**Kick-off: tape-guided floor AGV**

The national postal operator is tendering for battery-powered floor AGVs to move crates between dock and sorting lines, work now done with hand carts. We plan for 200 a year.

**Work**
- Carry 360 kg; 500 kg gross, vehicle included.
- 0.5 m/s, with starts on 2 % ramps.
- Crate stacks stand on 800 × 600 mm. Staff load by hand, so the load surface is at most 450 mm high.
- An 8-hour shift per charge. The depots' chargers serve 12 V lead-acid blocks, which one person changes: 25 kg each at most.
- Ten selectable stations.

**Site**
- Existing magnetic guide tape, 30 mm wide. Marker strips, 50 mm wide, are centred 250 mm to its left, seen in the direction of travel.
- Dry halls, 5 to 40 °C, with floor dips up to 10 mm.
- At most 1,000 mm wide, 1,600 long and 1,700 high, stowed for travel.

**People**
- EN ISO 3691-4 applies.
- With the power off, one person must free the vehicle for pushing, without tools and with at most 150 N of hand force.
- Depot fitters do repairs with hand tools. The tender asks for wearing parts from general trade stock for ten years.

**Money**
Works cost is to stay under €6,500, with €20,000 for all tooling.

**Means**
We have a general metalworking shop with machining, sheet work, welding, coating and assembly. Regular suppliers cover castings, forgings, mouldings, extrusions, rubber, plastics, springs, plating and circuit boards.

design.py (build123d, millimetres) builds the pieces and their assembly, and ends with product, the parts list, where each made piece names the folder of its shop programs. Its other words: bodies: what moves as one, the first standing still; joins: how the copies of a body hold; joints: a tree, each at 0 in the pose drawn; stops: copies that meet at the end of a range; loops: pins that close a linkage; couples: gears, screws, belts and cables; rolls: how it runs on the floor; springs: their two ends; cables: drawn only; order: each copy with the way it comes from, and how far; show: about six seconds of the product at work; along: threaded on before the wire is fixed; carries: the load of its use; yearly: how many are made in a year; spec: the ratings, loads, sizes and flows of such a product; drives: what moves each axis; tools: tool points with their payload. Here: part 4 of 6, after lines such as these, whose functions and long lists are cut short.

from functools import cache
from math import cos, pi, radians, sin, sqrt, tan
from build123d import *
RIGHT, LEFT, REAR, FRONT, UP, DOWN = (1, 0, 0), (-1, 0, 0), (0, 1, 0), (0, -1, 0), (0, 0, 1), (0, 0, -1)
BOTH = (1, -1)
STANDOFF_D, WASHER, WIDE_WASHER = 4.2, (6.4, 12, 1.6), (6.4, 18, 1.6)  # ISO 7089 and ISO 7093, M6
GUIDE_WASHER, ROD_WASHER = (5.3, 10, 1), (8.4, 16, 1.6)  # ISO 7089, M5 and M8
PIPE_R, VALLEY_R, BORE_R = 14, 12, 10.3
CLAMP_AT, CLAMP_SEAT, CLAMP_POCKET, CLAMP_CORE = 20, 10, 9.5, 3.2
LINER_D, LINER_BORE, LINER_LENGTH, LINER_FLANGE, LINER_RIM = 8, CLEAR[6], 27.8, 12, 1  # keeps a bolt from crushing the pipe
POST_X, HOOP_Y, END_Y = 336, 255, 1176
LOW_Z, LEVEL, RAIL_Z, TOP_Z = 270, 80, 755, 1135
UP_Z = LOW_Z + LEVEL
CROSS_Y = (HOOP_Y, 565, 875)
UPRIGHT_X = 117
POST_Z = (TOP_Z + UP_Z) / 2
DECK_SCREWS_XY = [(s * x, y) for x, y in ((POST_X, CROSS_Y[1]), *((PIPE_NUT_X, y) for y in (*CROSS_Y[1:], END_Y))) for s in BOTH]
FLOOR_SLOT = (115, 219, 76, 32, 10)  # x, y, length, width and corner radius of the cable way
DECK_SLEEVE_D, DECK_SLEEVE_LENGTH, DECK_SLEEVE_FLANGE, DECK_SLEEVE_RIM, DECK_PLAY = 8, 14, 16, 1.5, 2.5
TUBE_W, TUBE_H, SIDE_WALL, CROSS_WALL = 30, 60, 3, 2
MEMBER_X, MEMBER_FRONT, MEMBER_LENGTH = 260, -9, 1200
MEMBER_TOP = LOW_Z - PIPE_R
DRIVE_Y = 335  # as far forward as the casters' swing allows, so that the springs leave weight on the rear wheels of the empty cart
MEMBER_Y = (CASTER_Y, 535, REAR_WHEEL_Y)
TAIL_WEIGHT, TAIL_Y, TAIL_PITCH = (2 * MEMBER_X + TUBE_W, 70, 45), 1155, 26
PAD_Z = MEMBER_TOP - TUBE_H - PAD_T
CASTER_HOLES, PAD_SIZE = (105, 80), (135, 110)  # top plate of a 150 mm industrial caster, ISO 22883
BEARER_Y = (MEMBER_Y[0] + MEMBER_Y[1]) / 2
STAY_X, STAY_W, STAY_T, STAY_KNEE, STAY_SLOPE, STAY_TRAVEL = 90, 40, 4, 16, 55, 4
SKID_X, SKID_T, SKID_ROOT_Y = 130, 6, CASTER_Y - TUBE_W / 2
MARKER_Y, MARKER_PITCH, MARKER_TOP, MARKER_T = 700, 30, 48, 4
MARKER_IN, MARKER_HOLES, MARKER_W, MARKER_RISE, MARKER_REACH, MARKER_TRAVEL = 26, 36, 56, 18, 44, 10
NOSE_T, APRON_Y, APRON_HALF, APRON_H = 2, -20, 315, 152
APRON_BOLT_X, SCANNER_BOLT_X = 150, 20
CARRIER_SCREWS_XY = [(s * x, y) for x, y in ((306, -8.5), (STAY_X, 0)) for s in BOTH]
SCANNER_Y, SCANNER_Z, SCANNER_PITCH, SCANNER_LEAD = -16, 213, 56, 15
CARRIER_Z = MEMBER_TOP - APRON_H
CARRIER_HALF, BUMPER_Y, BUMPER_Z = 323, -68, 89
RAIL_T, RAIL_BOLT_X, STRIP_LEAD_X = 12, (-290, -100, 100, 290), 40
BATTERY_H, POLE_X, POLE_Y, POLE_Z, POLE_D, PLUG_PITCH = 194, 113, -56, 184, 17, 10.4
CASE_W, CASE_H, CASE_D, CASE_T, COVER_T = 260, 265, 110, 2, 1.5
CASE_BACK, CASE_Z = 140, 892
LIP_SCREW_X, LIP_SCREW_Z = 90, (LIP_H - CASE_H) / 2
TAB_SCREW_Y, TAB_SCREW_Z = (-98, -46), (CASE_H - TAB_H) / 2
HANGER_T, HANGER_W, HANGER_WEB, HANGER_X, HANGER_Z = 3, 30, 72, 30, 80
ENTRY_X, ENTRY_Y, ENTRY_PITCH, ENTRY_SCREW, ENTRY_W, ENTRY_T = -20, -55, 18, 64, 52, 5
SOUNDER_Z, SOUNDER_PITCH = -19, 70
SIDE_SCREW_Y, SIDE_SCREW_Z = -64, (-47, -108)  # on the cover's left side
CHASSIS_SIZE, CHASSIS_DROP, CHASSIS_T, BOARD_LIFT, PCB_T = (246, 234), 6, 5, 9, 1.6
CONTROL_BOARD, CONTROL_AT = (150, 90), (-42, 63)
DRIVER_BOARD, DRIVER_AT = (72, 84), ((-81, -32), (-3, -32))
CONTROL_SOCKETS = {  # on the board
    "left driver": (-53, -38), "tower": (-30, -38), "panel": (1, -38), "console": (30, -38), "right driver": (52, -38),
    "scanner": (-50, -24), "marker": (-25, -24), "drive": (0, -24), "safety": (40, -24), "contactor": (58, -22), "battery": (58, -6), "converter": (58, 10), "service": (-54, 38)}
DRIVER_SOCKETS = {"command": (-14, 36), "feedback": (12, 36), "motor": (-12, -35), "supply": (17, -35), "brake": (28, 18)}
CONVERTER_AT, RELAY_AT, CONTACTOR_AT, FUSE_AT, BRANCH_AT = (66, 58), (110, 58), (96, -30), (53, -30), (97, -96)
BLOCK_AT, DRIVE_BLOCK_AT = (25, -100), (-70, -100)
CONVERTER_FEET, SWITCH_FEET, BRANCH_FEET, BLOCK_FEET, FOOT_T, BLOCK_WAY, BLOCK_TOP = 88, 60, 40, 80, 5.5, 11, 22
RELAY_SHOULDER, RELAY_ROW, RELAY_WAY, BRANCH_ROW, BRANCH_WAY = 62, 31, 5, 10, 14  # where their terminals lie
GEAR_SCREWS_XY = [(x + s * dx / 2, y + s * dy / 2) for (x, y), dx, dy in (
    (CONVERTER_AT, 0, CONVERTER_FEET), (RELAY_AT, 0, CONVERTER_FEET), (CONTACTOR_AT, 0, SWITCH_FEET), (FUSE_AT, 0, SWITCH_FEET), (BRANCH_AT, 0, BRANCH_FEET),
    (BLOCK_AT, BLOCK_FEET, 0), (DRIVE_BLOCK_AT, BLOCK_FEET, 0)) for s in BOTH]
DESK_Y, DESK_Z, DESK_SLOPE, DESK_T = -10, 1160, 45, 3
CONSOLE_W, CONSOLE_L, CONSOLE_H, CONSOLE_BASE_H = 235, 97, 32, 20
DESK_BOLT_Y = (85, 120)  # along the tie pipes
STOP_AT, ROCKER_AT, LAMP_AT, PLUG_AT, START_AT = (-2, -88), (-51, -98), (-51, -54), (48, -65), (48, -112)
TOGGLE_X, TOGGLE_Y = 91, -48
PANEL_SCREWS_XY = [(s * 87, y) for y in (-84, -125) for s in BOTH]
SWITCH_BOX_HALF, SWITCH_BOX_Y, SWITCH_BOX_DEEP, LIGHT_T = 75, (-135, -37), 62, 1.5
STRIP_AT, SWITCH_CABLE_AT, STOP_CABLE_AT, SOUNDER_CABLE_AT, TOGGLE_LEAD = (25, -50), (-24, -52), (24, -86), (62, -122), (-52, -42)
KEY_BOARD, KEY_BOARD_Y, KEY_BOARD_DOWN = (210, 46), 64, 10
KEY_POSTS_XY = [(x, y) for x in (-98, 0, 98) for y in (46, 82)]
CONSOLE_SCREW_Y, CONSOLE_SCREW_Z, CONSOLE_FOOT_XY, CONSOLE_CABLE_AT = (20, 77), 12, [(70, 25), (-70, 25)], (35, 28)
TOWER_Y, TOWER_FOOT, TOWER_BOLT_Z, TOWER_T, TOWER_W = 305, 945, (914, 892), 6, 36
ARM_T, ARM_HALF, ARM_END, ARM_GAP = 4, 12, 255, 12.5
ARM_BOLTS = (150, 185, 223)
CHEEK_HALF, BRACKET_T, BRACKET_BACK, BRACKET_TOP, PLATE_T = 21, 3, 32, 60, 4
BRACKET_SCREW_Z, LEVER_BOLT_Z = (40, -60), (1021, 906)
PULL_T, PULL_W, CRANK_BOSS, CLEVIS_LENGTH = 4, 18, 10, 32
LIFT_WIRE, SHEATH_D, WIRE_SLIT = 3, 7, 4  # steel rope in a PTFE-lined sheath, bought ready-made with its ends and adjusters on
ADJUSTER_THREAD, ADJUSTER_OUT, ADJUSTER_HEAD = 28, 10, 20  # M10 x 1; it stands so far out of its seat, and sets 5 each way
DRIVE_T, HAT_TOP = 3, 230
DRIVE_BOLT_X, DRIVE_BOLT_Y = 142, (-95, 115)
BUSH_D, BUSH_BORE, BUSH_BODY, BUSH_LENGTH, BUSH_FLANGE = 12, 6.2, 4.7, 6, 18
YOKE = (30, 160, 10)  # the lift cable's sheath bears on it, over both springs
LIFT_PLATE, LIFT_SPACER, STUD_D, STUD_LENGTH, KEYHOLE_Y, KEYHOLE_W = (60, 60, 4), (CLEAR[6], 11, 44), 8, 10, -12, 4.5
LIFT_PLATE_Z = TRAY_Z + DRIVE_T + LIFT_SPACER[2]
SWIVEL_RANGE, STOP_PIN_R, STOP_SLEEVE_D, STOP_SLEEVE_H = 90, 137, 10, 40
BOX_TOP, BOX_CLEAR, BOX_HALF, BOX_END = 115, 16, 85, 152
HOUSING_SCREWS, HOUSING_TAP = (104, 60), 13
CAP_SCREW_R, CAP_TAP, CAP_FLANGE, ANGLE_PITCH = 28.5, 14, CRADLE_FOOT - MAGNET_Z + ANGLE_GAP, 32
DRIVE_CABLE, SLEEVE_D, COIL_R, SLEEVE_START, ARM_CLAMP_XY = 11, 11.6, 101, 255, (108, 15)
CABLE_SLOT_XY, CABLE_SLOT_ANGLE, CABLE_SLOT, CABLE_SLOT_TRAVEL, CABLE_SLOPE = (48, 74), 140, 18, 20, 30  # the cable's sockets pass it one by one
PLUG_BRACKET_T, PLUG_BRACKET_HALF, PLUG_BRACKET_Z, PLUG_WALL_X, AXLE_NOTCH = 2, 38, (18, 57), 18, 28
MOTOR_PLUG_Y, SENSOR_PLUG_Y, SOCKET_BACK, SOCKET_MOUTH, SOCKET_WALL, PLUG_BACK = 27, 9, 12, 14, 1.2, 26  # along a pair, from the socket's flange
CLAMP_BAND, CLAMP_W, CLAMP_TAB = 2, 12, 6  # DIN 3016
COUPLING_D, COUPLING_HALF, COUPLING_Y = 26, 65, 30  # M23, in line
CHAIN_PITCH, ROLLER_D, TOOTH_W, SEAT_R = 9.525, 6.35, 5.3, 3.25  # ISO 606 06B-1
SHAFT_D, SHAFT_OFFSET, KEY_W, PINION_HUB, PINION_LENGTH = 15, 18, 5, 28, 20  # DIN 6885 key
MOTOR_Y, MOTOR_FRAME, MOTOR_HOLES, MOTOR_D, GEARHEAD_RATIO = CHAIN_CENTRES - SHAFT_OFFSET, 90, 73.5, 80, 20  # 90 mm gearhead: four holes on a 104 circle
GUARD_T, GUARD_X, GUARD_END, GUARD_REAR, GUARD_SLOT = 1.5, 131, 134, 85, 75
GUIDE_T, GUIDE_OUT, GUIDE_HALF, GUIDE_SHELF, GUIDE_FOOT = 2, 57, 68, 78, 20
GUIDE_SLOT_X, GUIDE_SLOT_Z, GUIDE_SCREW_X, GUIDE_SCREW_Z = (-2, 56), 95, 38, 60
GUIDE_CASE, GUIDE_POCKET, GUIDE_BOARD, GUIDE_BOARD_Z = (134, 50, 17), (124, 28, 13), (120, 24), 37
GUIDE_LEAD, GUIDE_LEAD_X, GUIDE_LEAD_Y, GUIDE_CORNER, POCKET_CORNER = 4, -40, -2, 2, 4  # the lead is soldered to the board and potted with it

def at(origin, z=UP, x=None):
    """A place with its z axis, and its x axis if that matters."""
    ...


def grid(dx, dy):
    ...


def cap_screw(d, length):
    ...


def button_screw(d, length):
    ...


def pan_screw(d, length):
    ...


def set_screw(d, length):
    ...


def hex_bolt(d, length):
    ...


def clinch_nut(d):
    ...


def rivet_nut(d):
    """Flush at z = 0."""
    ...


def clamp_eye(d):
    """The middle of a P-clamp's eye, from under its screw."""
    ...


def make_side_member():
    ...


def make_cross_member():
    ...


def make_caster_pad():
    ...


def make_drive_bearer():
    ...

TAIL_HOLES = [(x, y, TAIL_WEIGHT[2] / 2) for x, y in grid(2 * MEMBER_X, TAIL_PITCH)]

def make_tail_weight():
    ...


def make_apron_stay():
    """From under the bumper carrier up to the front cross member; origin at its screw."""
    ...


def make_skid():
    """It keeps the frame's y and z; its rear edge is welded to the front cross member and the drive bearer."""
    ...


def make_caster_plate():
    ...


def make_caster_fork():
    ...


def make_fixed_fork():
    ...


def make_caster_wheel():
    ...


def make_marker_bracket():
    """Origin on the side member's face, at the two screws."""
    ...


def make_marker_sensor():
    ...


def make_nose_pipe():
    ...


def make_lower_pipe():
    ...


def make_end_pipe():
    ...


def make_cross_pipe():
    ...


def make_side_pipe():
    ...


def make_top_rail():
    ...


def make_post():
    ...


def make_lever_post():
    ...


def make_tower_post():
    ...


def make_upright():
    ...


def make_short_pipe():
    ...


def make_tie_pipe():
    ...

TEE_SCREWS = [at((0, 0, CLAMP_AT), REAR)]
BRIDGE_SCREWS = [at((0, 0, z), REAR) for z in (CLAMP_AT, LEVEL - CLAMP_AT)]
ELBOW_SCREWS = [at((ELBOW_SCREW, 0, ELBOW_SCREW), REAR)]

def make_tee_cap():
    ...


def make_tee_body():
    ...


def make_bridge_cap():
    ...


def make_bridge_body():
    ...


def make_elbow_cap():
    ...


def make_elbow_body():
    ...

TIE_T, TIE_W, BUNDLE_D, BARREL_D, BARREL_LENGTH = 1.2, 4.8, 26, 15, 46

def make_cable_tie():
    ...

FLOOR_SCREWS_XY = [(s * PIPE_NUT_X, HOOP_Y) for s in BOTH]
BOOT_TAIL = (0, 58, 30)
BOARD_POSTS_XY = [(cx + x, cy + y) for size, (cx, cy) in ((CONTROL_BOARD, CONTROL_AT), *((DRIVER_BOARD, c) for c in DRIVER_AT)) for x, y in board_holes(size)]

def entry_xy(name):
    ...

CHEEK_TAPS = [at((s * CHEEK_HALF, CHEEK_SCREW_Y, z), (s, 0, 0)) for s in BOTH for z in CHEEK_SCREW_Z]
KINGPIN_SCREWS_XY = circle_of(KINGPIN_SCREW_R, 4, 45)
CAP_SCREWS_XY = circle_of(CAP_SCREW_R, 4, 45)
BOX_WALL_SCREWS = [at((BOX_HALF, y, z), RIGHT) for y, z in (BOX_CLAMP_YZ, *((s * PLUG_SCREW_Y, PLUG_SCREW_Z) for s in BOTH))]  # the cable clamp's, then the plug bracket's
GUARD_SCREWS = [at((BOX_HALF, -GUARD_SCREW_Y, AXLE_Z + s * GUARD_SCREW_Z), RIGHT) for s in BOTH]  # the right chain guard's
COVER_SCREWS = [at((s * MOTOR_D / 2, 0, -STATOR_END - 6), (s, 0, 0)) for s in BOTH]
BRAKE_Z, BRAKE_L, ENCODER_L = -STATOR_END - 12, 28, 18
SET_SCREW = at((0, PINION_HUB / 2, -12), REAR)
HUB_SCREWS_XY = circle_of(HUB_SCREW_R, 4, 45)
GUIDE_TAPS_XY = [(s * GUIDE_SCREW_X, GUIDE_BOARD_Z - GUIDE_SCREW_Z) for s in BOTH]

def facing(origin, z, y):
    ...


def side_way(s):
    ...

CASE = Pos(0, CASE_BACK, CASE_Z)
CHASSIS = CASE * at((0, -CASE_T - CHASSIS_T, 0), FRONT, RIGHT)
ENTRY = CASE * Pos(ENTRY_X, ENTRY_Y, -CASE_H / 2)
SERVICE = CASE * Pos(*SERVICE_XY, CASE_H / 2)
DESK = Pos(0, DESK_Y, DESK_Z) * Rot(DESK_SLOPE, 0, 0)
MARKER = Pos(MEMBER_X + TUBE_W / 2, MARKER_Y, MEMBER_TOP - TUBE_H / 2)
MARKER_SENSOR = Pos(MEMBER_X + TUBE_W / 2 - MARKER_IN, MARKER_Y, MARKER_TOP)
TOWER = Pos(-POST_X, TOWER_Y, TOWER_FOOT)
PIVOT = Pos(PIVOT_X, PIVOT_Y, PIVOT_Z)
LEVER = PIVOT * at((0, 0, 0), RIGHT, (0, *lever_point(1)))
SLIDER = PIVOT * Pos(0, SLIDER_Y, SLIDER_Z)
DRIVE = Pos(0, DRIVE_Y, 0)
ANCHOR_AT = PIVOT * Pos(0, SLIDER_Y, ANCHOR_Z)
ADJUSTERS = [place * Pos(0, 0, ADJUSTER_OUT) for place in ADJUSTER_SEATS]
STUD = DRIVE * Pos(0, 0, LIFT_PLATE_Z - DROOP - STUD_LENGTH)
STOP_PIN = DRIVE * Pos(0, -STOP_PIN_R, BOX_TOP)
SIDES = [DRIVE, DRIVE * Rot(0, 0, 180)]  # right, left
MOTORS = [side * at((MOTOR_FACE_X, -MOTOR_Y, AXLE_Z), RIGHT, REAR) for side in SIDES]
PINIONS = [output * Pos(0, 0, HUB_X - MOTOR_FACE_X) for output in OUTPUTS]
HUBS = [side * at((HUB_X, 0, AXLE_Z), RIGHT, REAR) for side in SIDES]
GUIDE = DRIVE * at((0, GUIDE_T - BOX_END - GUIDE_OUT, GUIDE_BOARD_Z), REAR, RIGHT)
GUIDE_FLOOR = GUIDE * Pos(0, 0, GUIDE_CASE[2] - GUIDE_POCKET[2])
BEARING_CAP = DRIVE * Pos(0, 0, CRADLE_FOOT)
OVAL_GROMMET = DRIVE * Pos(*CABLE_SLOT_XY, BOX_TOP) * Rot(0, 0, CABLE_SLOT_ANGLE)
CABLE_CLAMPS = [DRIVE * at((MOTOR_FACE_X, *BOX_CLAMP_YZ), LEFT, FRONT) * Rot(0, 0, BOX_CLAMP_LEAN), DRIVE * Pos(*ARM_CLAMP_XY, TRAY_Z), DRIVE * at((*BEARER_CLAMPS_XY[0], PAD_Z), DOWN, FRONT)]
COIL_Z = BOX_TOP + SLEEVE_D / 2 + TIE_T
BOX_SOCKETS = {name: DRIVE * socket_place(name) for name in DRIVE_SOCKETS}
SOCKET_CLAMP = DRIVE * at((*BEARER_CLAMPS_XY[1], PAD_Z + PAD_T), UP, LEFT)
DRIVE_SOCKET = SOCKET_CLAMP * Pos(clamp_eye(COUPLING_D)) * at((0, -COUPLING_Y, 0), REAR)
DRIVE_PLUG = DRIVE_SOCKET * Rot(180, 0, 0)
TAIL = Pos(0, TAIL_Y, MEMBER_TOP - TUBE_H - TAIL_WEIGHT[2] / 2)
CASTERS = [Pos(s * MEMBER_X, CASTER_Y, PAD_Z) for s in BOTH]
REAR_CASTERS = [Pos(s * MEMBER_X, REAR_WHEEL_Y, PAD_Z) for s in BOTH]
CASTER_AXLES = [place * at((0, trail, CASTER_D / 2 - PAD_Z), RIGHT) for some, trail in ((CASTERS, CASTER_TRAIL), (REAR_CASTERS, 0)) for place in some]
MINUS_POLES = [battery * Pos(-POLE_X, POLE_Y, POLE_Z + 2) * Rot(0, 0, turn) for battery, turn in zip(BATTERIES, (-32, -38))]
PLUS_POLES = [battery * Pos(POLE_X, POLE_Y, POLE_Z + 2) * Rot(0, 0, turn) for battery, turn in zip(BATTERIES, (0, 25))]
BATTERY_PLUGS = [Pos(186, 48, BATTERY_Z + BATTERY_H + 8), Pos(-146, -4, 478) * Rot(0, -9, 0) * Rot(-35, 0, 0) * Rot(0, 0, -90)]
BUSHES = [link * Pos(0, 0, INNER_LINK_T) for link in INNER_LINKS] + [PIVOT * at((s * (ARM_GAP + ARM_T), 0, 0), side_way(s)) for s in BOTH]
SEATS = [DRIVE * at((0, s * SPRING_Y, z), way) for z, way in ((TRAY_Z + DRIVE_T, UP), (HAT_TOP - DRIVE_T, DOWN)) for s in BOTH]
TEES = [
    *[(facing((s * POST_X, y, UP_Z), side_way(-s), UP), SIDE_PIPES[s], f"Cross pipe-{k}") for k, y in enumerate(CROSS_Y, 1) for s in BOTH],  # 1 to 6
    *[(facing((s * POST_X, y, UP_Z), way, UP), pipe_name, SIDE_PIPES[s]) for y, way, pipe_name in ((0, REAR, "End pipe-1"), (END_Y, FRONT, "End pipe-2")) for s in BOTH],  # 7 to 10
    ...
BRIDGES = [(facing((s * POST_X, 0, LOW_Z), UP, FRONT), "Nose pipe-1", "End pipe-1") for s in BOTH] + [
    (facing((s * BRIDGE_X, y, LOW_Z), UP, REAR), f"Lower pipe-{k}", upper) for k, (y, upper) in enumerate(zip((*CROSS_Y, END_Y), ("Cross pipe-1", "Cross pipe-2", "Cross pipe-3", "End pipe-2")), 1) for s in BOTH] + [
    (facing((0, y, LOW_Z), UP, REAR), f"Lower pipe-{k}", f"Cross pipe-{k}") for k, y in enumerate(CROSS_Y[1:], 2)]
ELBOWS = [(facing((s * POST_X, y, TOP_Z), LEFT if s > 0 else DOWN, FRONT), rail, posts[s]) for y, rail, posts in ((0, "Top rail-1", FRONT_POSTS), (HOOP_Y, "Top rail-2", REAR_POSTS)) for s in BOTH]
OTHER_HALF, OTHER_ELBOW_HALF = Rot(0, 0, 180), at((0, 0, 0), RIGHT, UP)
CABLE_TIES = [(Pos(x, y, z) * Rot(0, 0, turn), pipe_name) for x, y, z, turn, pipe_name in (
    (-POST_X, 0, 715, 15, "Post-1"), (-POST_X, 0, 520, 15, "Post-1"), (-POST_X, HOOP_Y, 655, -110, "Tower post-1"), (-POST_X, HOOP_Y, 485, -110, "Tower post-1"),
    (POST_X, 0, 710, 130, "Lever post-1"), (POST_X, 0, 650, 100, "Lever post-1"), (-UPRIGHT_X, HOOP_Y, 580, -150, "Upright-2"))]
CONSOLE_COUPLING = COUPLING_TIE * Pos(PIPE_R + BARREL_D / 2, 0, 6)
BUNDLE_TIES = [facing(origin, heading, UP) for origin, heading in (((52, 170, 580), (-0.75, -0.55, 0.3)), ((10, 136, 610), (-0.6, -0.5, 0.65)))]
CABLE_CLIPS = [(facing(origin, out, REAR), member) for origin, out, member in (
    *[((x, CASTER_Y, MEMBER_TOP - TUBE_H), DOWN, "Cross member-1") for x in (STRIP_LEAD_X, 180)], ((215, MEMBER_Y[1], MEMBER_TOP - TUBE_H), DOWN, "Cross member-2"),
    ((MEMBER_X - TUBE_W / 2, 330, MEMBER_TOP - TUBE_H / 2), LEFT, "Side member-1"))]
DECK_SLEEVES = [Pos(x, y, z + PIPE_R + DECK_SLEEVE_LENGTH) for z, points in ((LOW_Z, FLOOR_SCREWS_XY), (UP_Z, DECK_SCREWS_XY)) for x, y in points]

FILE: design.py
# Bolts that pass through a pipe, each in a liner: the place on the pipe's face
LINED = {
    "Frame screw": [Pos(s * MEMBER_X, y, LOW_Z + PIPE_R) for s in BOTH for y in (0, *CROSS_Y, END_Y)],
    "Apron screw": [Pos(s * x, 0, LOW_Z + PIPE_R) for x in (APRON_BOLT_X, SCANNER_BOLT_X) for s in BOTH],
    "Hanger bolt": [at((x, HOOP_Y + PIPE_R, CASE_Z + z), REAR) for x, z in grid(2 * UPRIGHT_X, 2 * HANGER_Z)],
    "Desk bolt": [at((s * (UPRIGHT_X + PIPE_R), y, TOP_Z), side_way(s)) for s in BOTH for y in DESK_BOLT_Y],
    "Tower bolt": [at((-POST_X, HOOP_Y - PIPE_R, z), FRONT) for z in TOWER_BOLT_Z],
    "Lever plate bolt": [at((POST_X + PIPE_R, 0, z), RIGHT) for z in LEVER_BOLT_Z]}
LINERS = [place for places in LINED.values() for place in places]


def behind(places, grip):
    """The places of nuts, grip down each screw and facing away from its head."""
    return [place * at((0, 0, -grip), DOWN) for place in places]


def lined(name):
    return [place * Pos(0, 0, LINER_RIM) for place in LINED[name]]


# Screws: name, then catalogue size and places; a screw's place points out of its hole.
# Those without a lock nut carry a locking patch (DIN 267-28), which a catalogue name can't say
SCREWS = {
    "Tee screw": ("ISO4762", 5, 20, [tee * screw * Pos(0, 0, CLAMP_SEAT) for tee, *_ in TEES for screw in TEE_SCREWS]),
    "Bridge screw": ("ISO4762", 5, 20, [bridge * screw * Pos(0, 0, CLAMP_SEAT) for bridge, *_ in BRIDGES for screw in BRIDGE_SCREWS]),
    "Elbow screw": ("ISO4762", 5, 20, [elbow * screw * Pos(0, 0, CLAMP_SEAT) for elbow, *_ in ELBOWS for screw in ELBOW_SCREWS]),
    "Caster bolt": ("ISO4017", 8, 12, [caster * at((x, y, -4), DOWN) for caster in CASTERS + REAR_CASTERS for x, y in grid(*CASTER_HOLES)]),
    "Drive bolt": ("ISO4762", 8, 12, [DRIVE * at((s * DRIVE_BOLT_X, y, PAD_Z - DRIVE_T), DOWN) for s in BOTH for y in DRIVE_BOLT_Y]),
    "Tail screw": ("ISO4762", 6, 55, behind([TAIL * Pos(hole) for hole in TAIL_HOLES], TAIL_WEIGHT[2])),
    "Clamp screw": ("ISO7380", 5, 8, [clamp * Pos(0, 0, CLAMP_BAND) for clamp in (*CABLE_CLAMPS[1:], SOCKET_CLAMP)]),
    "Box clamp screw": ("ISO7380", 5, 12, [DRIVE * BOX_WALL_SCREWS[0]]),
    "Plug bracket screw": ("ISO7380", 5, 8, [DRIVE * place for place in BOX_WALL_SCREWS[1:]]),
    "Frame screw": ("ISO7380", 6, 40, lined("Frame screw")),
    "Apron screw": ("ISO7380", 6, 35, lined("Apron screw")),
    "Carrier screw": ("ISO7380", 5, 8, [at((x, y, CARRIER_Z - NOSE_T), DOWN) for x, y in CARRIER_SCREWS_XY[:2]]),
    "Stay screw": ("ISO7380", 5, 12, [at((x, y, CARRIER_Z - NOSE_T - STAY_T), DOWN) for x, y in CARRIER_SCREWS_XY[2:]]),
    "Rail screw": ("ISO7380", 5, 12, [at((x, BUMPER_Y + NOSE_T, BUMPER_Z), REAR) for x in RAIL_BOLT_X]),
    "Scanner screw": ("ISO7045", 4, 8, [at((s * SCANNER_PITCH / 2, SCANNER_Y + NOSE_T, SCANNER_Z), REAR) for s in BOTH]),
    "Marker screw": ("ISO7045", 4, 10, [MARKER_SENSOR * Pos(0, s * MARKER_HOLES / 2, MARKER_T) for s in BOTH]),
    "Marker bracket screw": ("ISO7380", 6, 16, [MARKER * at((MARKER_T, s * MARKER_PITCH / 2, 0), RIGHT) for s in BOTH]),
    "Floor screw": ("ISO7380", 5, 25, [sleeve * Pos(0, 0, DECK_SLEEVE_RIM) for sleeve in DECK_SLEEVES[:2]]),
    "Deck screw": ("ISO7380", 5, 25, [sleeve * Pos(0, 0, DECK_SLEEVE_RIM) for sleeve in DECK_SLEEVES[2:]]),
    "Hanger bolt": ("ISO4762", 5, 40, lined("Hanger bolt")),
    "Hanger screw": ("ISO7380", 5, 10, [CASE * at((x, HANGER_T, z), REAR) for x, z in grid(2 * HANGER_X, 2 * HANGER_Z)]),
    "Board screw": ("ISO7045", 3, 6, [CHASSIS * Pos(x, y, BOARD_LIFT + PCB_T) for x, y in BOARD_POSTS_XY]),
    "Gear screw": ("ISO7045", 4, 10, [CHASSIS * Pos(x, y, FOOT_T) for x, y in GEAR_SCREWS_XY]),
    "Entry screw": ("ISO7045", 4, 10, [ENTRY * at((s * ENTRY_SCREW, 0, -ENTRY_T), DOWN) for s in BOTH]),
    "Cover screw": ("ISO7045", 4, 8, [CASE * at((s * LIP_SCREW_X, -CASE_D, LIP_SCREW_Z), FRONT) for s in BOTH] + [CASE * at((s * CASE_W / 2, y, TAB_SCREW_Z), side_way(s)) for s in BOTH for y in TAB_SCREW_Y]),
    "Side screw": ("ISO7045", 3, 6, [CASE * at((-CASE_W / 2, SIDE_SCREW_Y, z), LEFT) for z in SIDE_SCREW_Z]),
    "Sounder screw": ("ISO7045", 4, 8, [CASE * at((s * SOUNDER_PITCH / 2, COVER_T - CASE_D, SOUNDER_Z), REAR) for s in BOTH]),
    "Desk bolt": ("ISO4762", 5, 35, lined("Desk bolt")),

    "Panel screw": ("ISO7045", 4, 8, [DESK * Pos(x, y, 0) for x, y in PANEL_SCREWS_XY]),
    "Console foot screw": ("ISO7045", 4, 8, [DESK * Pos(x, y, LIGHT_T) for x, y in CONSOLE_FOOT_XY]),
    "Console screw": ("ISO7045", 3, 6, [DESK * at((s * CONSOLE_W / 2, y, CONSOLE_SCREW_Z), side_way(s)) for s in BOTH for y in CONSOLE_SCREW_Y]),
    "Key board screw": ("ISO7045", 3, 6, [DESK * at((x, y, CONSOLE_H - KEY_BOARD_DOWN - PCB_T), DOWN) for x, y in KEY_POSTS_XY]),
    "Tower bolt": ("ISO7380", 5, 45, lined("Tower bolt")),
    "Lever plate bolt": ("ISO4762", 5, 40, lined("Lever plate bolt")),
    "Lever bracket screw": ("ISO7380", 6, 12, [PIVOT * at((0, BRACKET_BACK + PLATE_T, z), REAR) for z in BRACKET_SCREW_Z]),
    "Cheek screw": ("ISO7380", 5, 6, [PIVOT * place for place in CHEEK_TAPS]),
    "Anchor screw": ("ISO7380", 6, 10, [ANCHOR_AT * at((s * CHEEK_HALF, 0, 0), side_way(s)) for s in BOTH]),
    "Handle bolt": ("ISO4762", 5, 40, [LEVER * at((x, 0, -ARM_GAP - ARM_T), DOWN) for x in ARM_BOLTS]),
    "Pivot screw": ("ISO7380", 6, 12, [bush * Pos(0, 0, BUSH_LENGTH) for bush in BUSHES[:2]]),
    "Lever pivot screw": ("ISO7380", 6, 20, [bush * Pos(0, 0, BUSH_LENGTH + WASHER[2]) for bush in BUSHES[2:]]),
    "Seat screw": ("ISO7380", 6, 12, behind(SEATS[:2], DRIVE_T)),
    "Yoke screw": ("ISO7380", 6, 25, behind(SEATS[2:], DRIVE_T + YOKE[2])),
    "Kingpin screw": ("ISO4762", 6, 60, [DRIVE * Pos(x, y, LIFT_PLATE_Z + LIFT_PLATE[2]) for x, y in KINGPIN_SCREWS_XY]),
    "Housing screw": ("ISO4762", 6, 12, [DRIVE * at((x, y, BOX_TOP - DRIVE_T), DOWN) for x, y in grid(*HOUSING_SCREWS)]),
    "Cap screw": ("ISO4762", 4, 20, [BEARING_CAP * at((x, y, -CAP_FLANGE), DOWN) for x, y in CAP_SCREWS_XY]),
    "Angle sensor screw": ("ISO7045", 3, 10, [BEARING_CAP * at((s * ANGLE_PITCH / 2, 0, -CAP_FLANGE - 4), DOWN) for s in BOTH]),
    "Stop pin screw": ("ISO4762", 6, 55, [STOP_PIN * Pos(0, 0, STOP_SLEEVE_H)]),
    "Gearhead screw": ("ISO4017", 6, 16, [motor * Pos(x, y, DRIVE_T + WASHER[2]) for motor in MOTORS for x, y in grid(MOTOR_HOLES, MOTOR_HOLES)]),
    "Motor cover screw": ("ISO7045", 3, 6, [motor * place for motor in MOTORS for place in COVER_SCREWS]),
    "Sprocket set screw": ("ISO4026", 5, 6, [pinion * SET_SCREW * Pos(0, 0, (SHAFT_D - PINION_HUB) / 2 + 6) for pinion in PINIONS]),
    "Sprocket screw": ("ISO4762", 5, 16, [hub * at((x, y, -TOOTH_W), DOWN) for hub in HUBS for x, y in HUB_SCREWS_XY]),
    "Guide bracket screw": ("ISO7045", 5, 10, [DRIVE * at((x, -BOX_END - GUIDE_T - GUIDE_WASHER[2], GUIDE_SLOT_Z), FRONT) for x in GUIDE_SLOT_X]),
    "Guide screw": ("ISO7380", 4, 12, [GUIDE * at((x, y, -GUIDE_T), DOWN) for x, y in GUIDE_TAPS_XY]),
    "Guard screw": ("ISO7380", 4, 8, [side * place * Pos(0, 0, GUARD_T) for side in SIDES for place in GUARD_SCREWS]),
}
SCREW_SHAPES = {"ISO4762": cap_screw, "ISO7380": button_screw, "ISO7045": pan_screw, "ISO4017": hex_bolt, "ISO4026": set_screw}


def heads(name):
    return SCREWS[name][3]


TAIL_NUTS = [place * Pos(0, 0, -TAIL_WEIGHT[2]) for place in heads("Tail screw")]
DECK_NUTS = [Pos(x, y, UP_Z + PIPE_R) for x, y in DECK_SCREWS_XY]
# Nuts that are set in a piece: name, then shape, thread, and for each piece its places
SET_NUTS = {
    "Frame nut": (rivet_nut, 6, {
        "Side member-1": [Pos(MEMBER_X, y, MEMBER_TOP) for y in (0, *CROSS_Y, END_Y)] + TAIL_NUTS[:2] + [place * Pos(0, 0, -MARKER_T) for place in heads("Marker bracket screw")],
        "Side member-2": [Pos(-MEMBER_X, y, MEMBER_TOP) for y in (0, *CROSS_Y, END_Y)] + TAIL_NUTS[2:]}),
    "Pipe nut": (rivet_nut, 5, {
        "Lower pipe-1": [Pos(x, y, LOW_Z + PIPE_R) for x, y in FLOOR_SCREWS_XY], "Side pipe-1": DECK_NUTS[:1], "Side pipe-2": DECK_NUTS[1:2],
        "Cross pipe-2": DECK_NUTS[2:4], "Cross pipe-3": DECK_NUTS[4:6], "End pipe-2": DECK_NUTS[6:]}),
    "Clinch nut M6": (clinch_nut, 6, {
        "Apron-1": behind(LINED["Apron screw"][:2], 2 * PIPE_R + NOSE_T), "Scanner bracket-1": behind(LINED["Apron screw"][2:], 2 * PIPE_R + NOSE_T),
        "Lever bracket-1": behind(heads("Lever bracket screw"), PLATE_T + BRACKET_T)}),
    "Clinch nut M5": (clinch_nut, 5, {
        "Apron-1": [Pos(x, y, CARRIER_Z + NOSE_T) for x, y in CARRIER_SCREWS_XY], "Desk plate-1": behind(LINED["Desk bolt"], 2 * PIPE_R + DESK_T),
        "Motor box-1": behind(heads("Guide bracket screw"), GUIDE_WASHER[2] + GUIDE_T + DRIVE_T), "Stop plate-1": behind(CABLE_CLAMPS[1:2], DRIVE_T),
        "Plug bracket-1": behind(heads("Plug bracket screw"), DRIVE_T + PLUG_BRACKET_T)}),
    "Clinch nut M4": (clinch_nut, 4, {
        "Switch box-1": behind(heads("Panel screw"), DESK_T + LIGHT_T), "Desk plate-1": behind(heads("Console foot screw"), LIGHT_T + DESK_T),
        "Control case-1": behind(heads("Cover screw"), COVER_T + CASE_T) + behind(heads("Entry screw"), ENTRY_T + CASE_T),
        "Motor box-1": behind(heads("Guard screw"), GUARD_T + DRIVE_T)}),
    "Clinch nut M3": (clinch_nut, 3, {"Console base-1": behind(heads("Console screw"), 2 * LIGHT_T), "Control cover-1": behind(heads("Side screw"), COVER_T)}),
}
LEVER_NUTS = [LEVER * Pos(x, 0, ARM_GAP + ARM_T) for x in ARM_BOLTS] + behind(LINED["Lever plate bolt"], 2 * PIPE_R + PLATE_T)
PLUG_GROMMETS = [MARKER_SENSOR * Pos(0, 0, MARKER_T), at((0, SCANNER_Y + NOSE_T, SCANNER_Z - SCANNER_LEAD), REAR), DRIVE * at((GUIDE_LEAD_X, -BOX_END, GUIDE_BOARD_Z), FRONT)]
SMALL_GROMMETS = [at((STRIP_LEAD_X, BUMPER_Y + NOSE_T, BUMPER_Z), REAR), *[DESK * at((*xy, -SWITCH_BOX_DEEP), DOWN) for xy in (SOUNDER_CABLE_AT, STOP_CABLE_AT)],
                  *[DESK * at((s * SWITCH_BOX_HALF, *TOGGLE_LEAD), side_way(s)) for s in BOTH]]
LARGE_GROMMETS = [DESK * at((*SWITCH_CABLE_AT, -SWITCH_BOX_DEEP), DOWN), DESK * at((*CONSOLE_CABLE_AT, -DESK_T), DOWN)]


def screws(name):
    standard, d, length, places = SCREWS[name]
    return [place * SCREW_SHAPES[standard](d, length) for place in places]


def nuts(name):
    shape, d, pieces = SET_NUTS[name]
    return [place * shape(d) for places in pieces.values() for place in places]


def copies(shape, places):
    return [place * shape for place in places]


# ======== Cables

def point(place, x=0, y=0, z=0):
    return [round(v, 3) for v in (place * Pos(x, y, z)).position]


def way(place, x=0, y=0, z=1):
    return [round(v, 6) for v in (place * Pos(x, y, z)).position - place.position]


def on(place, where, heading=None):
    """A cable's point in a piece's coordinates, with its heading if that is fixed."""
    return (point(place, *where), way(place, *heading)) if heading else tuple(point(place, *where))


def lead(d, finish, *stops):
    """A cable through points, which lie on the frame until a body is named. A point without a heading takes it from its neighbours."""
    body, rows = "frame", []
    for stop in stops:
        if isinstance(stop, str):
            body = stop
        else:
            rows.append((body, Vector(stop), None) if len(stop) == 3 else (body, Vector(stop[0]), Vector(stop[1])))
    through = []
    for k, (body, here, heading) in enumerate(rows):
        if heading is None:
            behind, ahead = here - rows[k - 1][1], rows[k + 1][1] - here
            heading = behind / behind.length**2 + ahead / ahead.length**2
        through.append([body, [round(v, 2) for v in here], [round(v, 3) for v in heading.normalized()]])
    return {"d": d, "finish": finish, "through": through}


def moved(points, x=0, y=0, z=0):
    return [(a + x, b + y, c + z) for a, b, c in points]


def arch(d, finish, place, start, end, top):
    """A wire that rises from one terminal to the height top and drops into another."""
    middle = ((start[0] + end[0]) / 2, (start[1] + end[1]) / 2, top)
    return lead(d, finish, on(place, start, UP), on(place, middle, (end[0] - start[0], end[1] - start[1], 0)), on(place, end, DOWN))


def control_socket(name):
    return CONTROL_AT[0] + CONTROL_SOCKETS[name][0], CONTROL_AT[1] + CONTROL_SOCKETS[name][1], BOARD_LIFT + PCB_T


def driver_socket(k, name, dx=0):
    return DRIVER_AT[k][0] + DRIVER_SOCKETS[name][0] + dx, DRIVER_AT[k][1] + DRIVER_SOCKETS[name][1], BOARD_LIFT + PCB_T


def terminal(block_at, number, row):
    return block_at[0] + (number - 3.5) * BLOCK_WAY, block_at[1] + 6 * row, BLOCK_TOP


def entering(name):
    return [on(ENTRY, (*entry_xy(name), z), UP) for z in (-12, 2)]


def to_terminal(name, end):
    return [*entering(name), on(CHASSIS, end, DOWN)]


def relay_terminal(number, row):
    return RELAY_AT[0] + (number - 2.5) * RELAY_WAY, RELAY_AT[1] + row * RELAY_ROW, RELAY_SHOULDER


def branch_terminal(number, row):
    return BRANCH_AT[0] + (number - 2) * BRANCH_WAY, BRANCH_AT[1] + row * BRANCH_ROW, BLOCK_TOP


def to_relay(name, number):
    """Up through the entry plate, and over the contactor to the safety relay."""
    x, y, z = relay_terminal(number, -1)
    return [*entering(name), on(CHASSIS, (entry_xy(name)[0] + 10, -62, 72)), on(CHASSIS, (x - 50, y - 36, z + 31)), on(CHASSIS, (x - 16, y - 12, z + 24)), on(CHASSIS, (x, y, z), DOWN)]


def to_board(name):
    """Up through the entry plate, in front of the drivers, and into its socket."""
    x, y, z = control_socket(name)
    level = -ENTRY_Y - entry_xy(name)[1] - CASE_T - CHASSIS_T
    return [*entering(name), on(CHASSIS, (x, y - level + z, level), REAR), on(CHASSIS, (x, y, z), DOWN)]


BLACK, RED, GREY, PALE, BLUE = "black rubber", "#c0281e plastic", "#6b7270 plastic", "#e6e6e6 plastic", "#4a72a8 plastic"
RISER = [(96, 205, 1000), (98, 212, 800), (114, 216, 660), (114, 214, 604), (92, 198, 574)]  # from the desk down to the bundle
IN_BUNDLE = {"drive": (7.6, 0), "panel": (0, 8.8), "console": (-7.5, 7), "stop": (-10.5, 0.5), "marker": (-2.5, -1), "tower": (-8, -6.5), "scanner": (-1.5, -10), "bumper": (4.5, -9.5)}


def bundled(name):
    """Through both ties, and on up toward the control unit."""
    u, v = IN_BUNDLE[name]
    return [*[on(tie, (u, v, 0), UP) for tie in BUNDLE_TIES], (ENTRY_X + entry_xy(name)[0] / 2 - u / 2, 100 + v, 680)]


def coil(place, r, pitch, turns):
    """A cable's spare length, wound from +x toward +y."""
    return [on(place * Rot(0, 0, 90 * k), (r, 0, pitch * k / 4), (0, 2 * pi * r, pitch)) for k in range(round(4 * turns) + 1)]


def through_floor(dx):
    return [((FLOOR_SLOT[0] + dx, FLOOR_SLOT[1], z), UP) for z in (LOW_Z, UP_Z + 50)]


def battery_leads():
    """From each post round the frame, through the battery's plug, to the terminal block."""
    tail, heading = BOOT_TAIL, (0, BOOT_TAIL[1], BOOT_TAIL[2] - 18)
    left_run = [(-142, 238, 720), (-198, 228, 764), (-262, 215, 756), (-312, 150, 732), (-314, 60, 728)]
    right_run = [(137, 230, 660), (156, 226, 755), (213, 222, 806), (269, 185, 806), (298, 110, 782), (300, 35, 715), (302, 8, 620), (305, -4, 500), (285, -24, 460), (240, -34, 455), (202, -24, 480)]
    leads = []
    for s, side, posts, first, ends in ((1, "minus", MINUS_POLES, ((133, 205, 568), (-172, 185, 545)), (terminal(BLOCK_AT, 2, 1), terminal(BLOCK_AT, 1, -1))),
                                        (-1, "plus", PLUS_POLES, ((205, 182, 565), (-104, 190, 530)), (terminal(BLOCK_AT, 3, -1), terminal(BLOCK_AT, 2, -1)))):
        gap = s * PLUG_PITCH / 4
        right_plug, left_plug = ([on(plug, (-2 * gap, y, 0), REAR) for y in (-46, -5, 5, 46)] for plug in BATTERY_PLUGS)
        leads += [
            lead(5, BLACK, on(posts[0], tail, heading), first[0], *moved(right_run, gap / 2, gap, gap / 2), *right_plug[:2]),
            lead(5, BLACK, *right_plug[2:], *moved([(180, 124, 548), (150, 138, 600), (100, 128, 630), (42, 98, 680)], -2 * gap), *to_terminal(f"right {side}", ends[0])),
            lead(5, BLACK, on(posts[1], tail, heading), first[1], *[on(CABLE_TIES[6][0], (19, gap, z), UP) for z in (0, 50)], *moved(left_run, 0, gap, gap / 2),
                 on(CABLE_TIES[0][0], (19, gap, -10), DOWN), on(CABLE_TIES[1][0], (19, gap, 10), DOWN), *moved([(-298, 2, 482), (-245, -2, 460)], 0, gap), "hanging plug", *left_plug[:2]),
            lead(5, BLACK, "hanging plug", *left_plug[2:], "frame",
                 *moved([(-66, 12, 512), (-58, 60, 560), (-50, 100, 606), (-15, 112, 645)], 2 * gap), *to_terminal(f"left {side}", ends[1]))]
    return leads


def case_wires():
    fuse_in, fuse_out = ((FUSE_AT[0], FUSE_AT[1] + s * 20, 22) for s in (-1, 1))
    contact_out, contact_in = ((CONTACTOR_AT[0], CONTACTOR_AT[1] + s * 13, 58) for s in (-1, 1))
    zero, (x, y, z) = terminal(BLOCK_AT, 1, 1), control_socket("contactor")
    wires = [
        arch(5, RED, CHASSIS, terminal(BLOCK_AT, 3, 1), fuse_in, 50), arch(5, RED, CHASSIS, fuse_out, contact_in, 80),
        *[arch(5, RED, CHASSIS, contact_out, branch_terminal(k, 1), 82) for k in (1, 2)], arch(5, RED, CHASSIS, fuse_out, branch_terminal(3, 1), 90),
        arch(2, RED, CHASSIS, branch_terminal(3, -1), control_socket("battery"), 84), arch(2, BLACK, CHASSIS, zero, control_socket("battery"), 70),
        *[arch(2, colour, CHASSIS, (x + dx, y, z), (CONTACTOR_AT[0] + 4 * dx, CONTACTOR_AT[1] + 21, 48), 72) for dx, colour in ((-1.2, RED), (1.2, BLACK))],
        arch(3, GREY, CHASSIS, (CONTACTOR_AT[0] + 16, CONTACTOR_AT[1] + 16, 48), relay_terminal(4, -1), 80),
        arch(4, GREY, CHASSIS, control_socket("safety"), relay_terminal(1, 1), 88),
        arch(5, GREY, CHASSIS, control_socket("converter"), (CONVERTER_AT[0] - 10, CONVERTER_AT[1] - 31, 30), 58),
        arch(4, GREY, CHASSIS, terminal(DRIVE_BLOCK_AT, 4, 1), control_socket("drive"), 76),
        lead(3, GREY, on(CHASSIS, control_socket("service"), UP), on(SERVICE, (-14, 8, -32)), on(SERVICE, (0, 0, -9), UP))]
    for k, side in enumerate(("left", "right")):
        wires += [
            arch(4, RED, CHASSIS, branch_terminal(k + 1, -1), driver_socket(k, "supply", -2.5), 66), arch(4, BLACK, CHASSIS, terminal(BLOCK_AT, 1, 1), driver_socket(k, "supply", 2.5), 50),
            arch(3, GREY, CHASSIS, control_socket(f"{side} driver"), driver_socket(k, "command"), 32),
            arch(5, BLACK, CHASSIS, driver_socket(k, "motor"), terminal(DRIVE_BLOCK_AT, 3 + 3 * k, -1), 48),
            arch(3, GREY, CHASSIS, driver_socket(k, "feedback"), terminal(DRIVE_BLOCK_AT, 1 + 4 * k, 1), 66),
            arch(3, BLACK, CHASSIS, driver_socket(k, "brake"), terminal(DRIVE_BLOCK_AT, 2 + 4 * k, 1), 62)]
    return wires


def panel_wires():
    """A pair from each contact and the lamp to the switch terminals; the stop and start buttons have two contacts."""
    wires, strip_top = [], LIGHT_T - SWITCH_BOX_DEEP + 12
    for s, colour in ((1, RED), (-1, BLACK)):
        for (x, y), aside, back, dx in ((STOP_AT, -3, -44, -10), (STOP_AT, 3, -44, -5), (START_AT, -3, -36, 6), (START_AT, 3, -36, 11), (ROCKER_AT, 0, -34, -16), (LAMP_AT, 0, -24, -24)):
            end = (STRIP_AT[0] + dx + 1.1 * s, STRIP_AT[1] - 7, strip_top - 5)
            wires.append(lead(2, colour, on(DESK, (x + aside + 1.1 * s, y, back), DOWN), on(DESK, ((x + 2 * end[0]) / 3, min(y + 14, -70), end[2])), on(DESK, end, REAR)))
        for t in BOTH:
            hole = (t * SWITCH_BOX_HALF, TOGGLE_LEAD[0] + 1.1 * s, TOGGLE_LEAD[1])
            wires.append(lead(2, colour, on(DESK, (t * TOGGLE_X, TOGGLE_Y + 1.1 * s, -DESK_T - 14), DOWN), on(DESK, hole, (-t, 0, 0)), on(DESK, (STRIP_AT[0] + t * 24, STRIP_AT[1] + 1.1 * s, strip_top), (-t, 0, -1))))
    return wires


def at_drive(*points):
    return [on(DRIVE, p) for p in points]


def in_clamp(k, ahead=1, along=0, aside=0, up=0):
    x, _, z = clamp_eye(DRIVE_CABLE)
    return on(CABLE_CLAMPS[k], (x + aside, along, z + up), (0, ahead, 0))


def breakout(aside=0, up=0, ahead=-1):
    """Just past the clamp in the motor box, where the drive cable's jacket ends and its tails part."""
    return in_clamp(0, ahead, -CLAMP_W, aside, up)


def to_socket(name):
    return on(BOX_SOCKETS[name], (0, 0, -SOCKET_BACK), UP)


def to_plug(name):
    return on(BOX_SOCKETS[name], (0, 0, PLUG_BACK), DOWN)


def drive_leads():
    """The drive cable's tails to their sockets; then the lead of each motor and sensor, with a loop of slack, to its plug."""
    leads = [
        lead(6, BLACK, "motor box", breakout(-1, -2.5), *at_drive((73, 5, 44), (55, -18, 38)), to_socket("right motor")),
        lead(6, BLACK, "motor box", breakout(2.5, 0), on(DRIVE, (58, 19, 42), (-1, 0.15, -0.45)), to_socket("left motor")),
        lead(4, GREY, "motor box", breakout(-3, 2), *at_drive((66, 6, 37), (51, -4, 31)), to_socket("guide")),
        lead(3, GREY, "motor box", breakout(0.5, 4), *at_drive((59, 10, 46)), to_socket("angle")),
        lead(3, GREY, "carrier", on(BEARING_CAP, (-10.4, 6, -CAP_FLANGE - 8), (-1, 0.3, 0)), "motor box", *at_drive((-47, 13, 80)), on(DRIVE, (-68, 14, 58), DOWN), *at_drive((-46, 11, 33)), to_plug("angle")),
        lead(GUIDE_LEAD, GREY, "motor box", *[on(GUIDE_FLOOR, (GUIDE_LEAD_X, GUIDE_LEAD_Y, z), UP) for z in (PCB_T, GUIDE_POCKET[2])], on(DRIVE, (GUIDE_LEAD_X, -BOX_END, GUIDE_BOARD_Z), REAR),
             on(DRIVE, (GUIDE_LEAD_X, -134, 56), UP), *at_drive((-40, -121, 93), (-41, -87, 107), (-44, -54, 99), (-54, -26, 85)), on(DRIVE, (-68, -14, 54), DOWN), *at_drive((-48, -10, 31)), to_plug("guide"))]
    for motor, s, x, name in zip(MOTORS, (-1, 1), (-28, -14), ("right motor", "left motor")):
        loop = [((x, 20, 68), (-1, 0, 0.25)), ((-48, 20, 73), LEFT), ((-68, 23, 53), DOWN), ((-48, 26, 33), RIGHT)]
        leads.append(lead(6, BLACK, "motor box", on(motor, (46, 0, -89), RIGHT), *[on(DRIVE, (u, s * v, w), heading) for (u, v, w), heading in loop], to_plug(name)))
    for motor in MOTORS:
        leads += [lead(3, BLACK, "motor box", on(motor, (0, 36, BRAKE_Z), DOWN), on(motor, (0, 33, BRAKE_Z - 20), (0, -0.3, -1))),
                  lead(3, GREY, "motor box", on(motor, (0, -36, BRAKE_Z), DOWN), on(motor, (0, -36, BRAKE_Z - BRAKE_L), DOWN), on(motor, (0, -20, BRAKE_Z - BRAKE_L - 13), REAR))]
    return leads


def clipped(k, heading=REAR, dx=0):
    return point(CABLE_CLIPS[k][0], dx, 0, 8.6), heading


def round_housing(*places):
    """Angle, radius and height of each."""
    return [on(DRIVE * Rot(0, 0, angle), (r, 0, z), REAR) for angle, r, z in places]


SHEATH = [*[on(ADJUSTERS[0], (0, 0, z), UP) for z in (6, ADJUSTER_HEAD + 6)], on(CABLE_TIES[4][0], (18, 0, 0), (0, -0.4, -1)), on(CABLE_TIES[5][0], (18, 0, 0), (0, -0.15, -1)), (349, 30, 565), (383, 40, 440), (393, 40, 310),
          (372, 40, 228), (320, 30, 192), (266, 22, 186), (195, 44, 186), clipped(1), (179, 236, 230), (151, 306, 300), (76, DRIVE_Y, 345),
          *[on(ADJUSTERS[1], (0, 0, z), DOWN) for z in (ADJUSTER_HEAD + 6, 6)]]
# The coil is 1,130 long and goes 672 deg round. A quarter turn of the swivel draws it in to a mean radius of 85, with 45 of its length to spare before it is taut on the housing,
# or lets it out to 110, inside the stop pin and the tyres, which begin at 128. Its second turn lies over the first, and rises to its clamp beside the tray.
SLEEVED = round_housing(*[(angle, COIL_R, COIL_Z) for angle in range(SLEEVE_START, 360, 45)], (385, COIL_R, 124))
COILED = [*round_housing((78, 91, 124), (125, 97, 121), (175, 100, 121), (220, 100, 121)), *SLEEVED, *round_housing((420, 102, 131), (455, 98, 133)),
          "tray", *round_housing((500, 94, 133), (545, 91, 133), (590, 89, 134), (630, 89, 134), (665, 90, 136), (697, 93, 145))]
THROUGH_SLOT = (cos(radians(CABLE_SLOPE)), 0, sin(radians(CABLE_SLOPE)))
CABLES = [
    *battery_leads(), *case_wires(), *panel_wires(), *drive_leads(),
    lead(LIFT_WIRE, "steel", "slider", on(SLIDER, (0, 0, -CLEVIS_LENGTH), DOWN), "frame", *SHEATH, on(ADJUSTERS[1], (0, 0, -ADJUSTER_THREAD), DOWN),
         "tray", on(DRIVE, (0, 0, LIFT_PLATE_Z + LIFT_PLATE[2]), DOWN), "nipple", on(STUD, (0, 0, STUD_LENGTH), DOWN)),
    lead(SHEATH_D, BLACK, *SHEATH),
    lead(SLEEVE_D, BLUE, "motor box", *SLEEVED),
    lead(DRIVE_CABLE, BLACK, "motor box", breakout(ahead=1), in_clamp(0), *at_drive((66, 58, 100)), on(OVAL_GROMMET, (0, 0, -1), THROUGH_SLOT), *COILED, in_clamp(1), *at_drive((95, 85, 154)),
         "frame", on(DRIVE, (88, 132, 169), (0, 1, 0.4)), in_clamp(2, -1), on(DRIVE, (168, 154, 180), (6, -4, 2)), on(DRIVE, (184, 128, 199), (0, -8, 7)),
         on(DRIVE_PLUG, (0, 0, COUPLING_HALF), DOWN)),
    lead(DRIVE_CABLE, GREY, on(DRIVE_SOCKET, (0, 0, COUPLING_HALF), UP), (160, 250, 218), *through_floor(20), (112, 208, 520), *bundled("drive"), *to_terminal("drive", terminal(DRIVE_BLOCK_AT, 4, 1))),
    lead(5, BLACK, ((0, SCANNER_Y, SCANNER_Z - SCANNER_LEAD), REAR), (10, 36, 194), clipped(0, dx=3), (56, 160, 194), (88, 200, 226), *through_floor(-20),
         *coil(at((112, 222, 500), REAR, LEFT), 18, -6, 1), (84, 196, 556), *bundled("scanner"), *to_board("scanner")),
    lead(4, BLACK, ((STRIP_LEAD_X, BUMPER_Y - RAIL_T, BUMPER_Z), REAR), ((STRIP_LEAD_X, 8, BUMPER_Z), REAR), (42, 50, 140), clipped(0, dx=-3), (66, 156, 194), (100, 198, 224), *through_floor(-8),
         (102, 204, 525), *bundled("bumper"), *to_relay("bumper", 2)),
    lead(4, GREY, on(MARKER_SENSOR, (0, 0, 0), UP), (243, 690, 130), (224, 610, 180), clipped(2, FRONT), (228, 440, 208), clipped(3, FRONT), (222, 236, 218), (186, 196, 224), (140, 196, 236),
         *through_floor(4), (108, 208, 535), *bundled("marker")[:2], *coil(at((6, 112, 672), REAR, LEFT), 20, -5, 2), *to_board("marker")),
    lead(5, PALE, on(TOWER, (0, 0, -10), DOWN), (-320, 300, 908), (-285, 290, 871), (-271, 278, 831), (-288, 258, 788), (-308, 230, 745), on(CABLE_TIES[2][0], (18, 0, 20), DOWN),
         on(CABLE_TIES[3][0], (18, 0, 0), DOWN), (-315, 222, 415), (-230, 212, 392), (20, 210, 392), (78, 208, 440), (88, 198, 530), *bundled("tower"), *to_board("tower")),
    lead(7, BLACK, on(DESK, (STRIP_AT[0] - 4, STRIP_AT[1], LIGHT_T - SWITCH_BOX_DEEP + 12), (-0.4, 0, 1)), on(DESK, (-2, -51, -35), LEFT), on(DESK, (*SWITCH_CABLE_AT, -SWITCH_BOX_DEEP), DOWN),
         (-10, 60, 1046), (60, 165, 1048), *RISER, *bundled("panel"), *to_board("panel")),
    lead(5, BLACK, on(DESK, (*STRIP_AT, LIGHT_T - SWITCH_BOX_DEEP + 12), UP), on(DESK, (STOP_CABLE_AT[0], -68, -31), FRONT), on(DESK, (*STOP_CABLE_AT, -SWITCH_BOX_DEEP + 10), DOWN),
         on(DESK, (*STOP_CABLE_AT, -SWITCH_BOX_DEEP - 4), DOWN), (32, 30, 1034), (72, 160, 1034), *moved(RISER, 8, -7, -4), *bundled("stop"), *to_relay("stop", 1)),
    lead(5, GREY, on(DESK, (CONSOLE_CABLE_AT[0], KEY_BOARD_Y - 16, CONSOLE_H - KEY_BOARD_DOWN - PCB_T), (0, -1, -0.4)), on(DESK, (*CONSOLE_CABLE_AT, 0), DOWN),
         (42, 80, 1112), (76, 170, 1065), (88, 212, 1000), (92, 224, 800), on(CONSOLE_COUPLING, (0, 0, BARREL_LENGTH / 2), DOWN)),
    lead(5, GREY, on(CONSOLE_COUPLING, (0, 0, -BARREL_LENGTH / 2), DOWN), (88, 216, 552), *bundled("console"), *to_board("console")),
    lead(5, PALE, on(CASE, (-17, -CASE_D - 9, SOUNDER_Z + 50), UP), (4, 10, 951), (55, -10, 962), (76, -20, 990), on(DESK, (*SOUNDER_CABLE_AT, -SWITCH_BOX_DEEP), UP),
         on(DESK, (60, -100, -44), REAR), on(DESK, (STRIP_AT[0] + 18, STRIP_AT[1] - 7, 8 - SWITCH_BOX_DEEP), (-0.3, 1, -0.3))),
]

if __name__ == "__main__":
    assembly = Compound(children=[
        *copies(make_side_member(), [facing((s * MEMBER_X, MEMBER_FRONT, MEMBER_TOP - TUBE_H / 2), REAR, UP) for s in BOTH]),  # Side member
        *copies(make_cross_member(), [facing((TUBE_W / 2 - MEMBER_X, y, MEMBER_TOP - TUBE_H / 2), RIGHT, UP) for y in MEMBER_Y]),  # Cross member
        *copies(make_caster_pad(), CASTERS + REAR_CASTERS),  # Caster pad
        *copies(make_drive_bearer(), [Pos(s * DRIVE_BOLT_X, BEARER_Y, PAD_Z) for s in BOTH]),  # Drive bearer
        *copies(make_apron_stay(), [Pos(s * STAY_X, 0, CARRIER_Z - NOSE_T) for s in BOTH]),  # Apron stay
        *copies(make_skid(), [Pos(s * SKID_X, 0, 0) for s in BOTH]),  # Skid
        TAIL * make_tail_weight(),  # Tail weight-1
        *copies(make_caster_plate(), CASTERS),  # Caster plate
        *copies(make_caster_fork(), CASTERS),  # Caster fork

        *copies(make_caster_wheel(), CASTER_AXLES[:2]),  # Caster wheel
        *copies(make_fixed_fork(), REAR_CASTERS),  # Rear fork
        *copies(make_caster_wheel(), CASTER_AXLES[2:]),  # Rear wheel
        MARKER * make_marker_bracket(),  # Marker bracket-1
        MARKER_SENSOR * make_marker_sensor(),  # Marker sensor-1

        facing((0, 0, LOW_Z), RIGHT, UP) * make_nose_pipe(),  # Nose pipe-1
        *copies(make_lower_pipe(), [facing((0, y, LOW_Z), RIGHT, UP) for y in (*CROSS_Y, END_Y)]),  # Lower pipe
        *copies(make_end_pipe(), [facing((0, 0, UP_Z), RIGHT, DOWN), facing((0, END_Y, UP_Z), RIGHT, UP)]),  # End pipe
        *copies(make_cross_pipe(), [facing((0, y, UP_Z), RIGHT, UP) for y in CROSS_Y]),  # Cross pipe
        *copies(make_side_pipe(), [facing((s * POST_X, END_Y / 2, UP_Z), REAR, UP) for s in BOTH]),  # Side pipe
        facing((POST_X, 0, POST_Z), UP, RIGHT) * make_lever_post(),  # Lever post-1
        *copies(make_post(), [Pos(-POST_X, 0, POST_Z), Pos(POST_X, HOOP_Y, POST_Z)]),  # Post
        Pos(-POST_X, HOOP_Y, POST_Z) * make_tower_post(),  # Tower post-1
        *copies(make_upright(), [Pos(s * UPRIGHT_X, HOOP_Y, POST_Z) for s in BOTH]),  # Upright
        *copies(make_top_rail(), [facing((0, y, TOP_Z), RIGHT, UP) for y in (0, HOOP_Y)]),  # Top rail
        *copies(make_short_pipe(), [facing((x, HOOP_Y / 2, z), REAR, UP) for x, z in ((0, UP_Z), (POST_X, RAIL_Z), (-POST_X, RAIL_Z))]),  # Short pipe
        *copies(make_tie_pipe(), [facing((s * UPRIGHT_X, HOOP_Y / 2, TOP_Z), REAR, RIGHT) for s in BOTH]),  # Tie pipe
        *copies(make_tee_cap(), [tee for tee, *_ in TEES]),  # Tee cap
        *copies(make_tee_body(), [tee * OTHER_HALF for tee, *_ in TEES]),  # Tee body
        *copies(make_bridge_cap(), [bridge for bridge, *_ in BRIDGES]),  # Bridge cap
        *copies(make_bridge_body(), [bridge * OTHER_HALF for bridge, *_ in BRIDGES]),  # Bridge body
        *copies(make_elbow_cap(), [elbow for elbow, *_ in ELBOWS]),  # Elbow cap
        *copies(make_elbow_body(), [elbow * OTHER_ELBOW_HALF for elbow, *_ in ELBOWS]),  # Elbow body
        *copies(make_cable_tie(), [place for place, _ in CABLE_TIES]),  # Cable tie
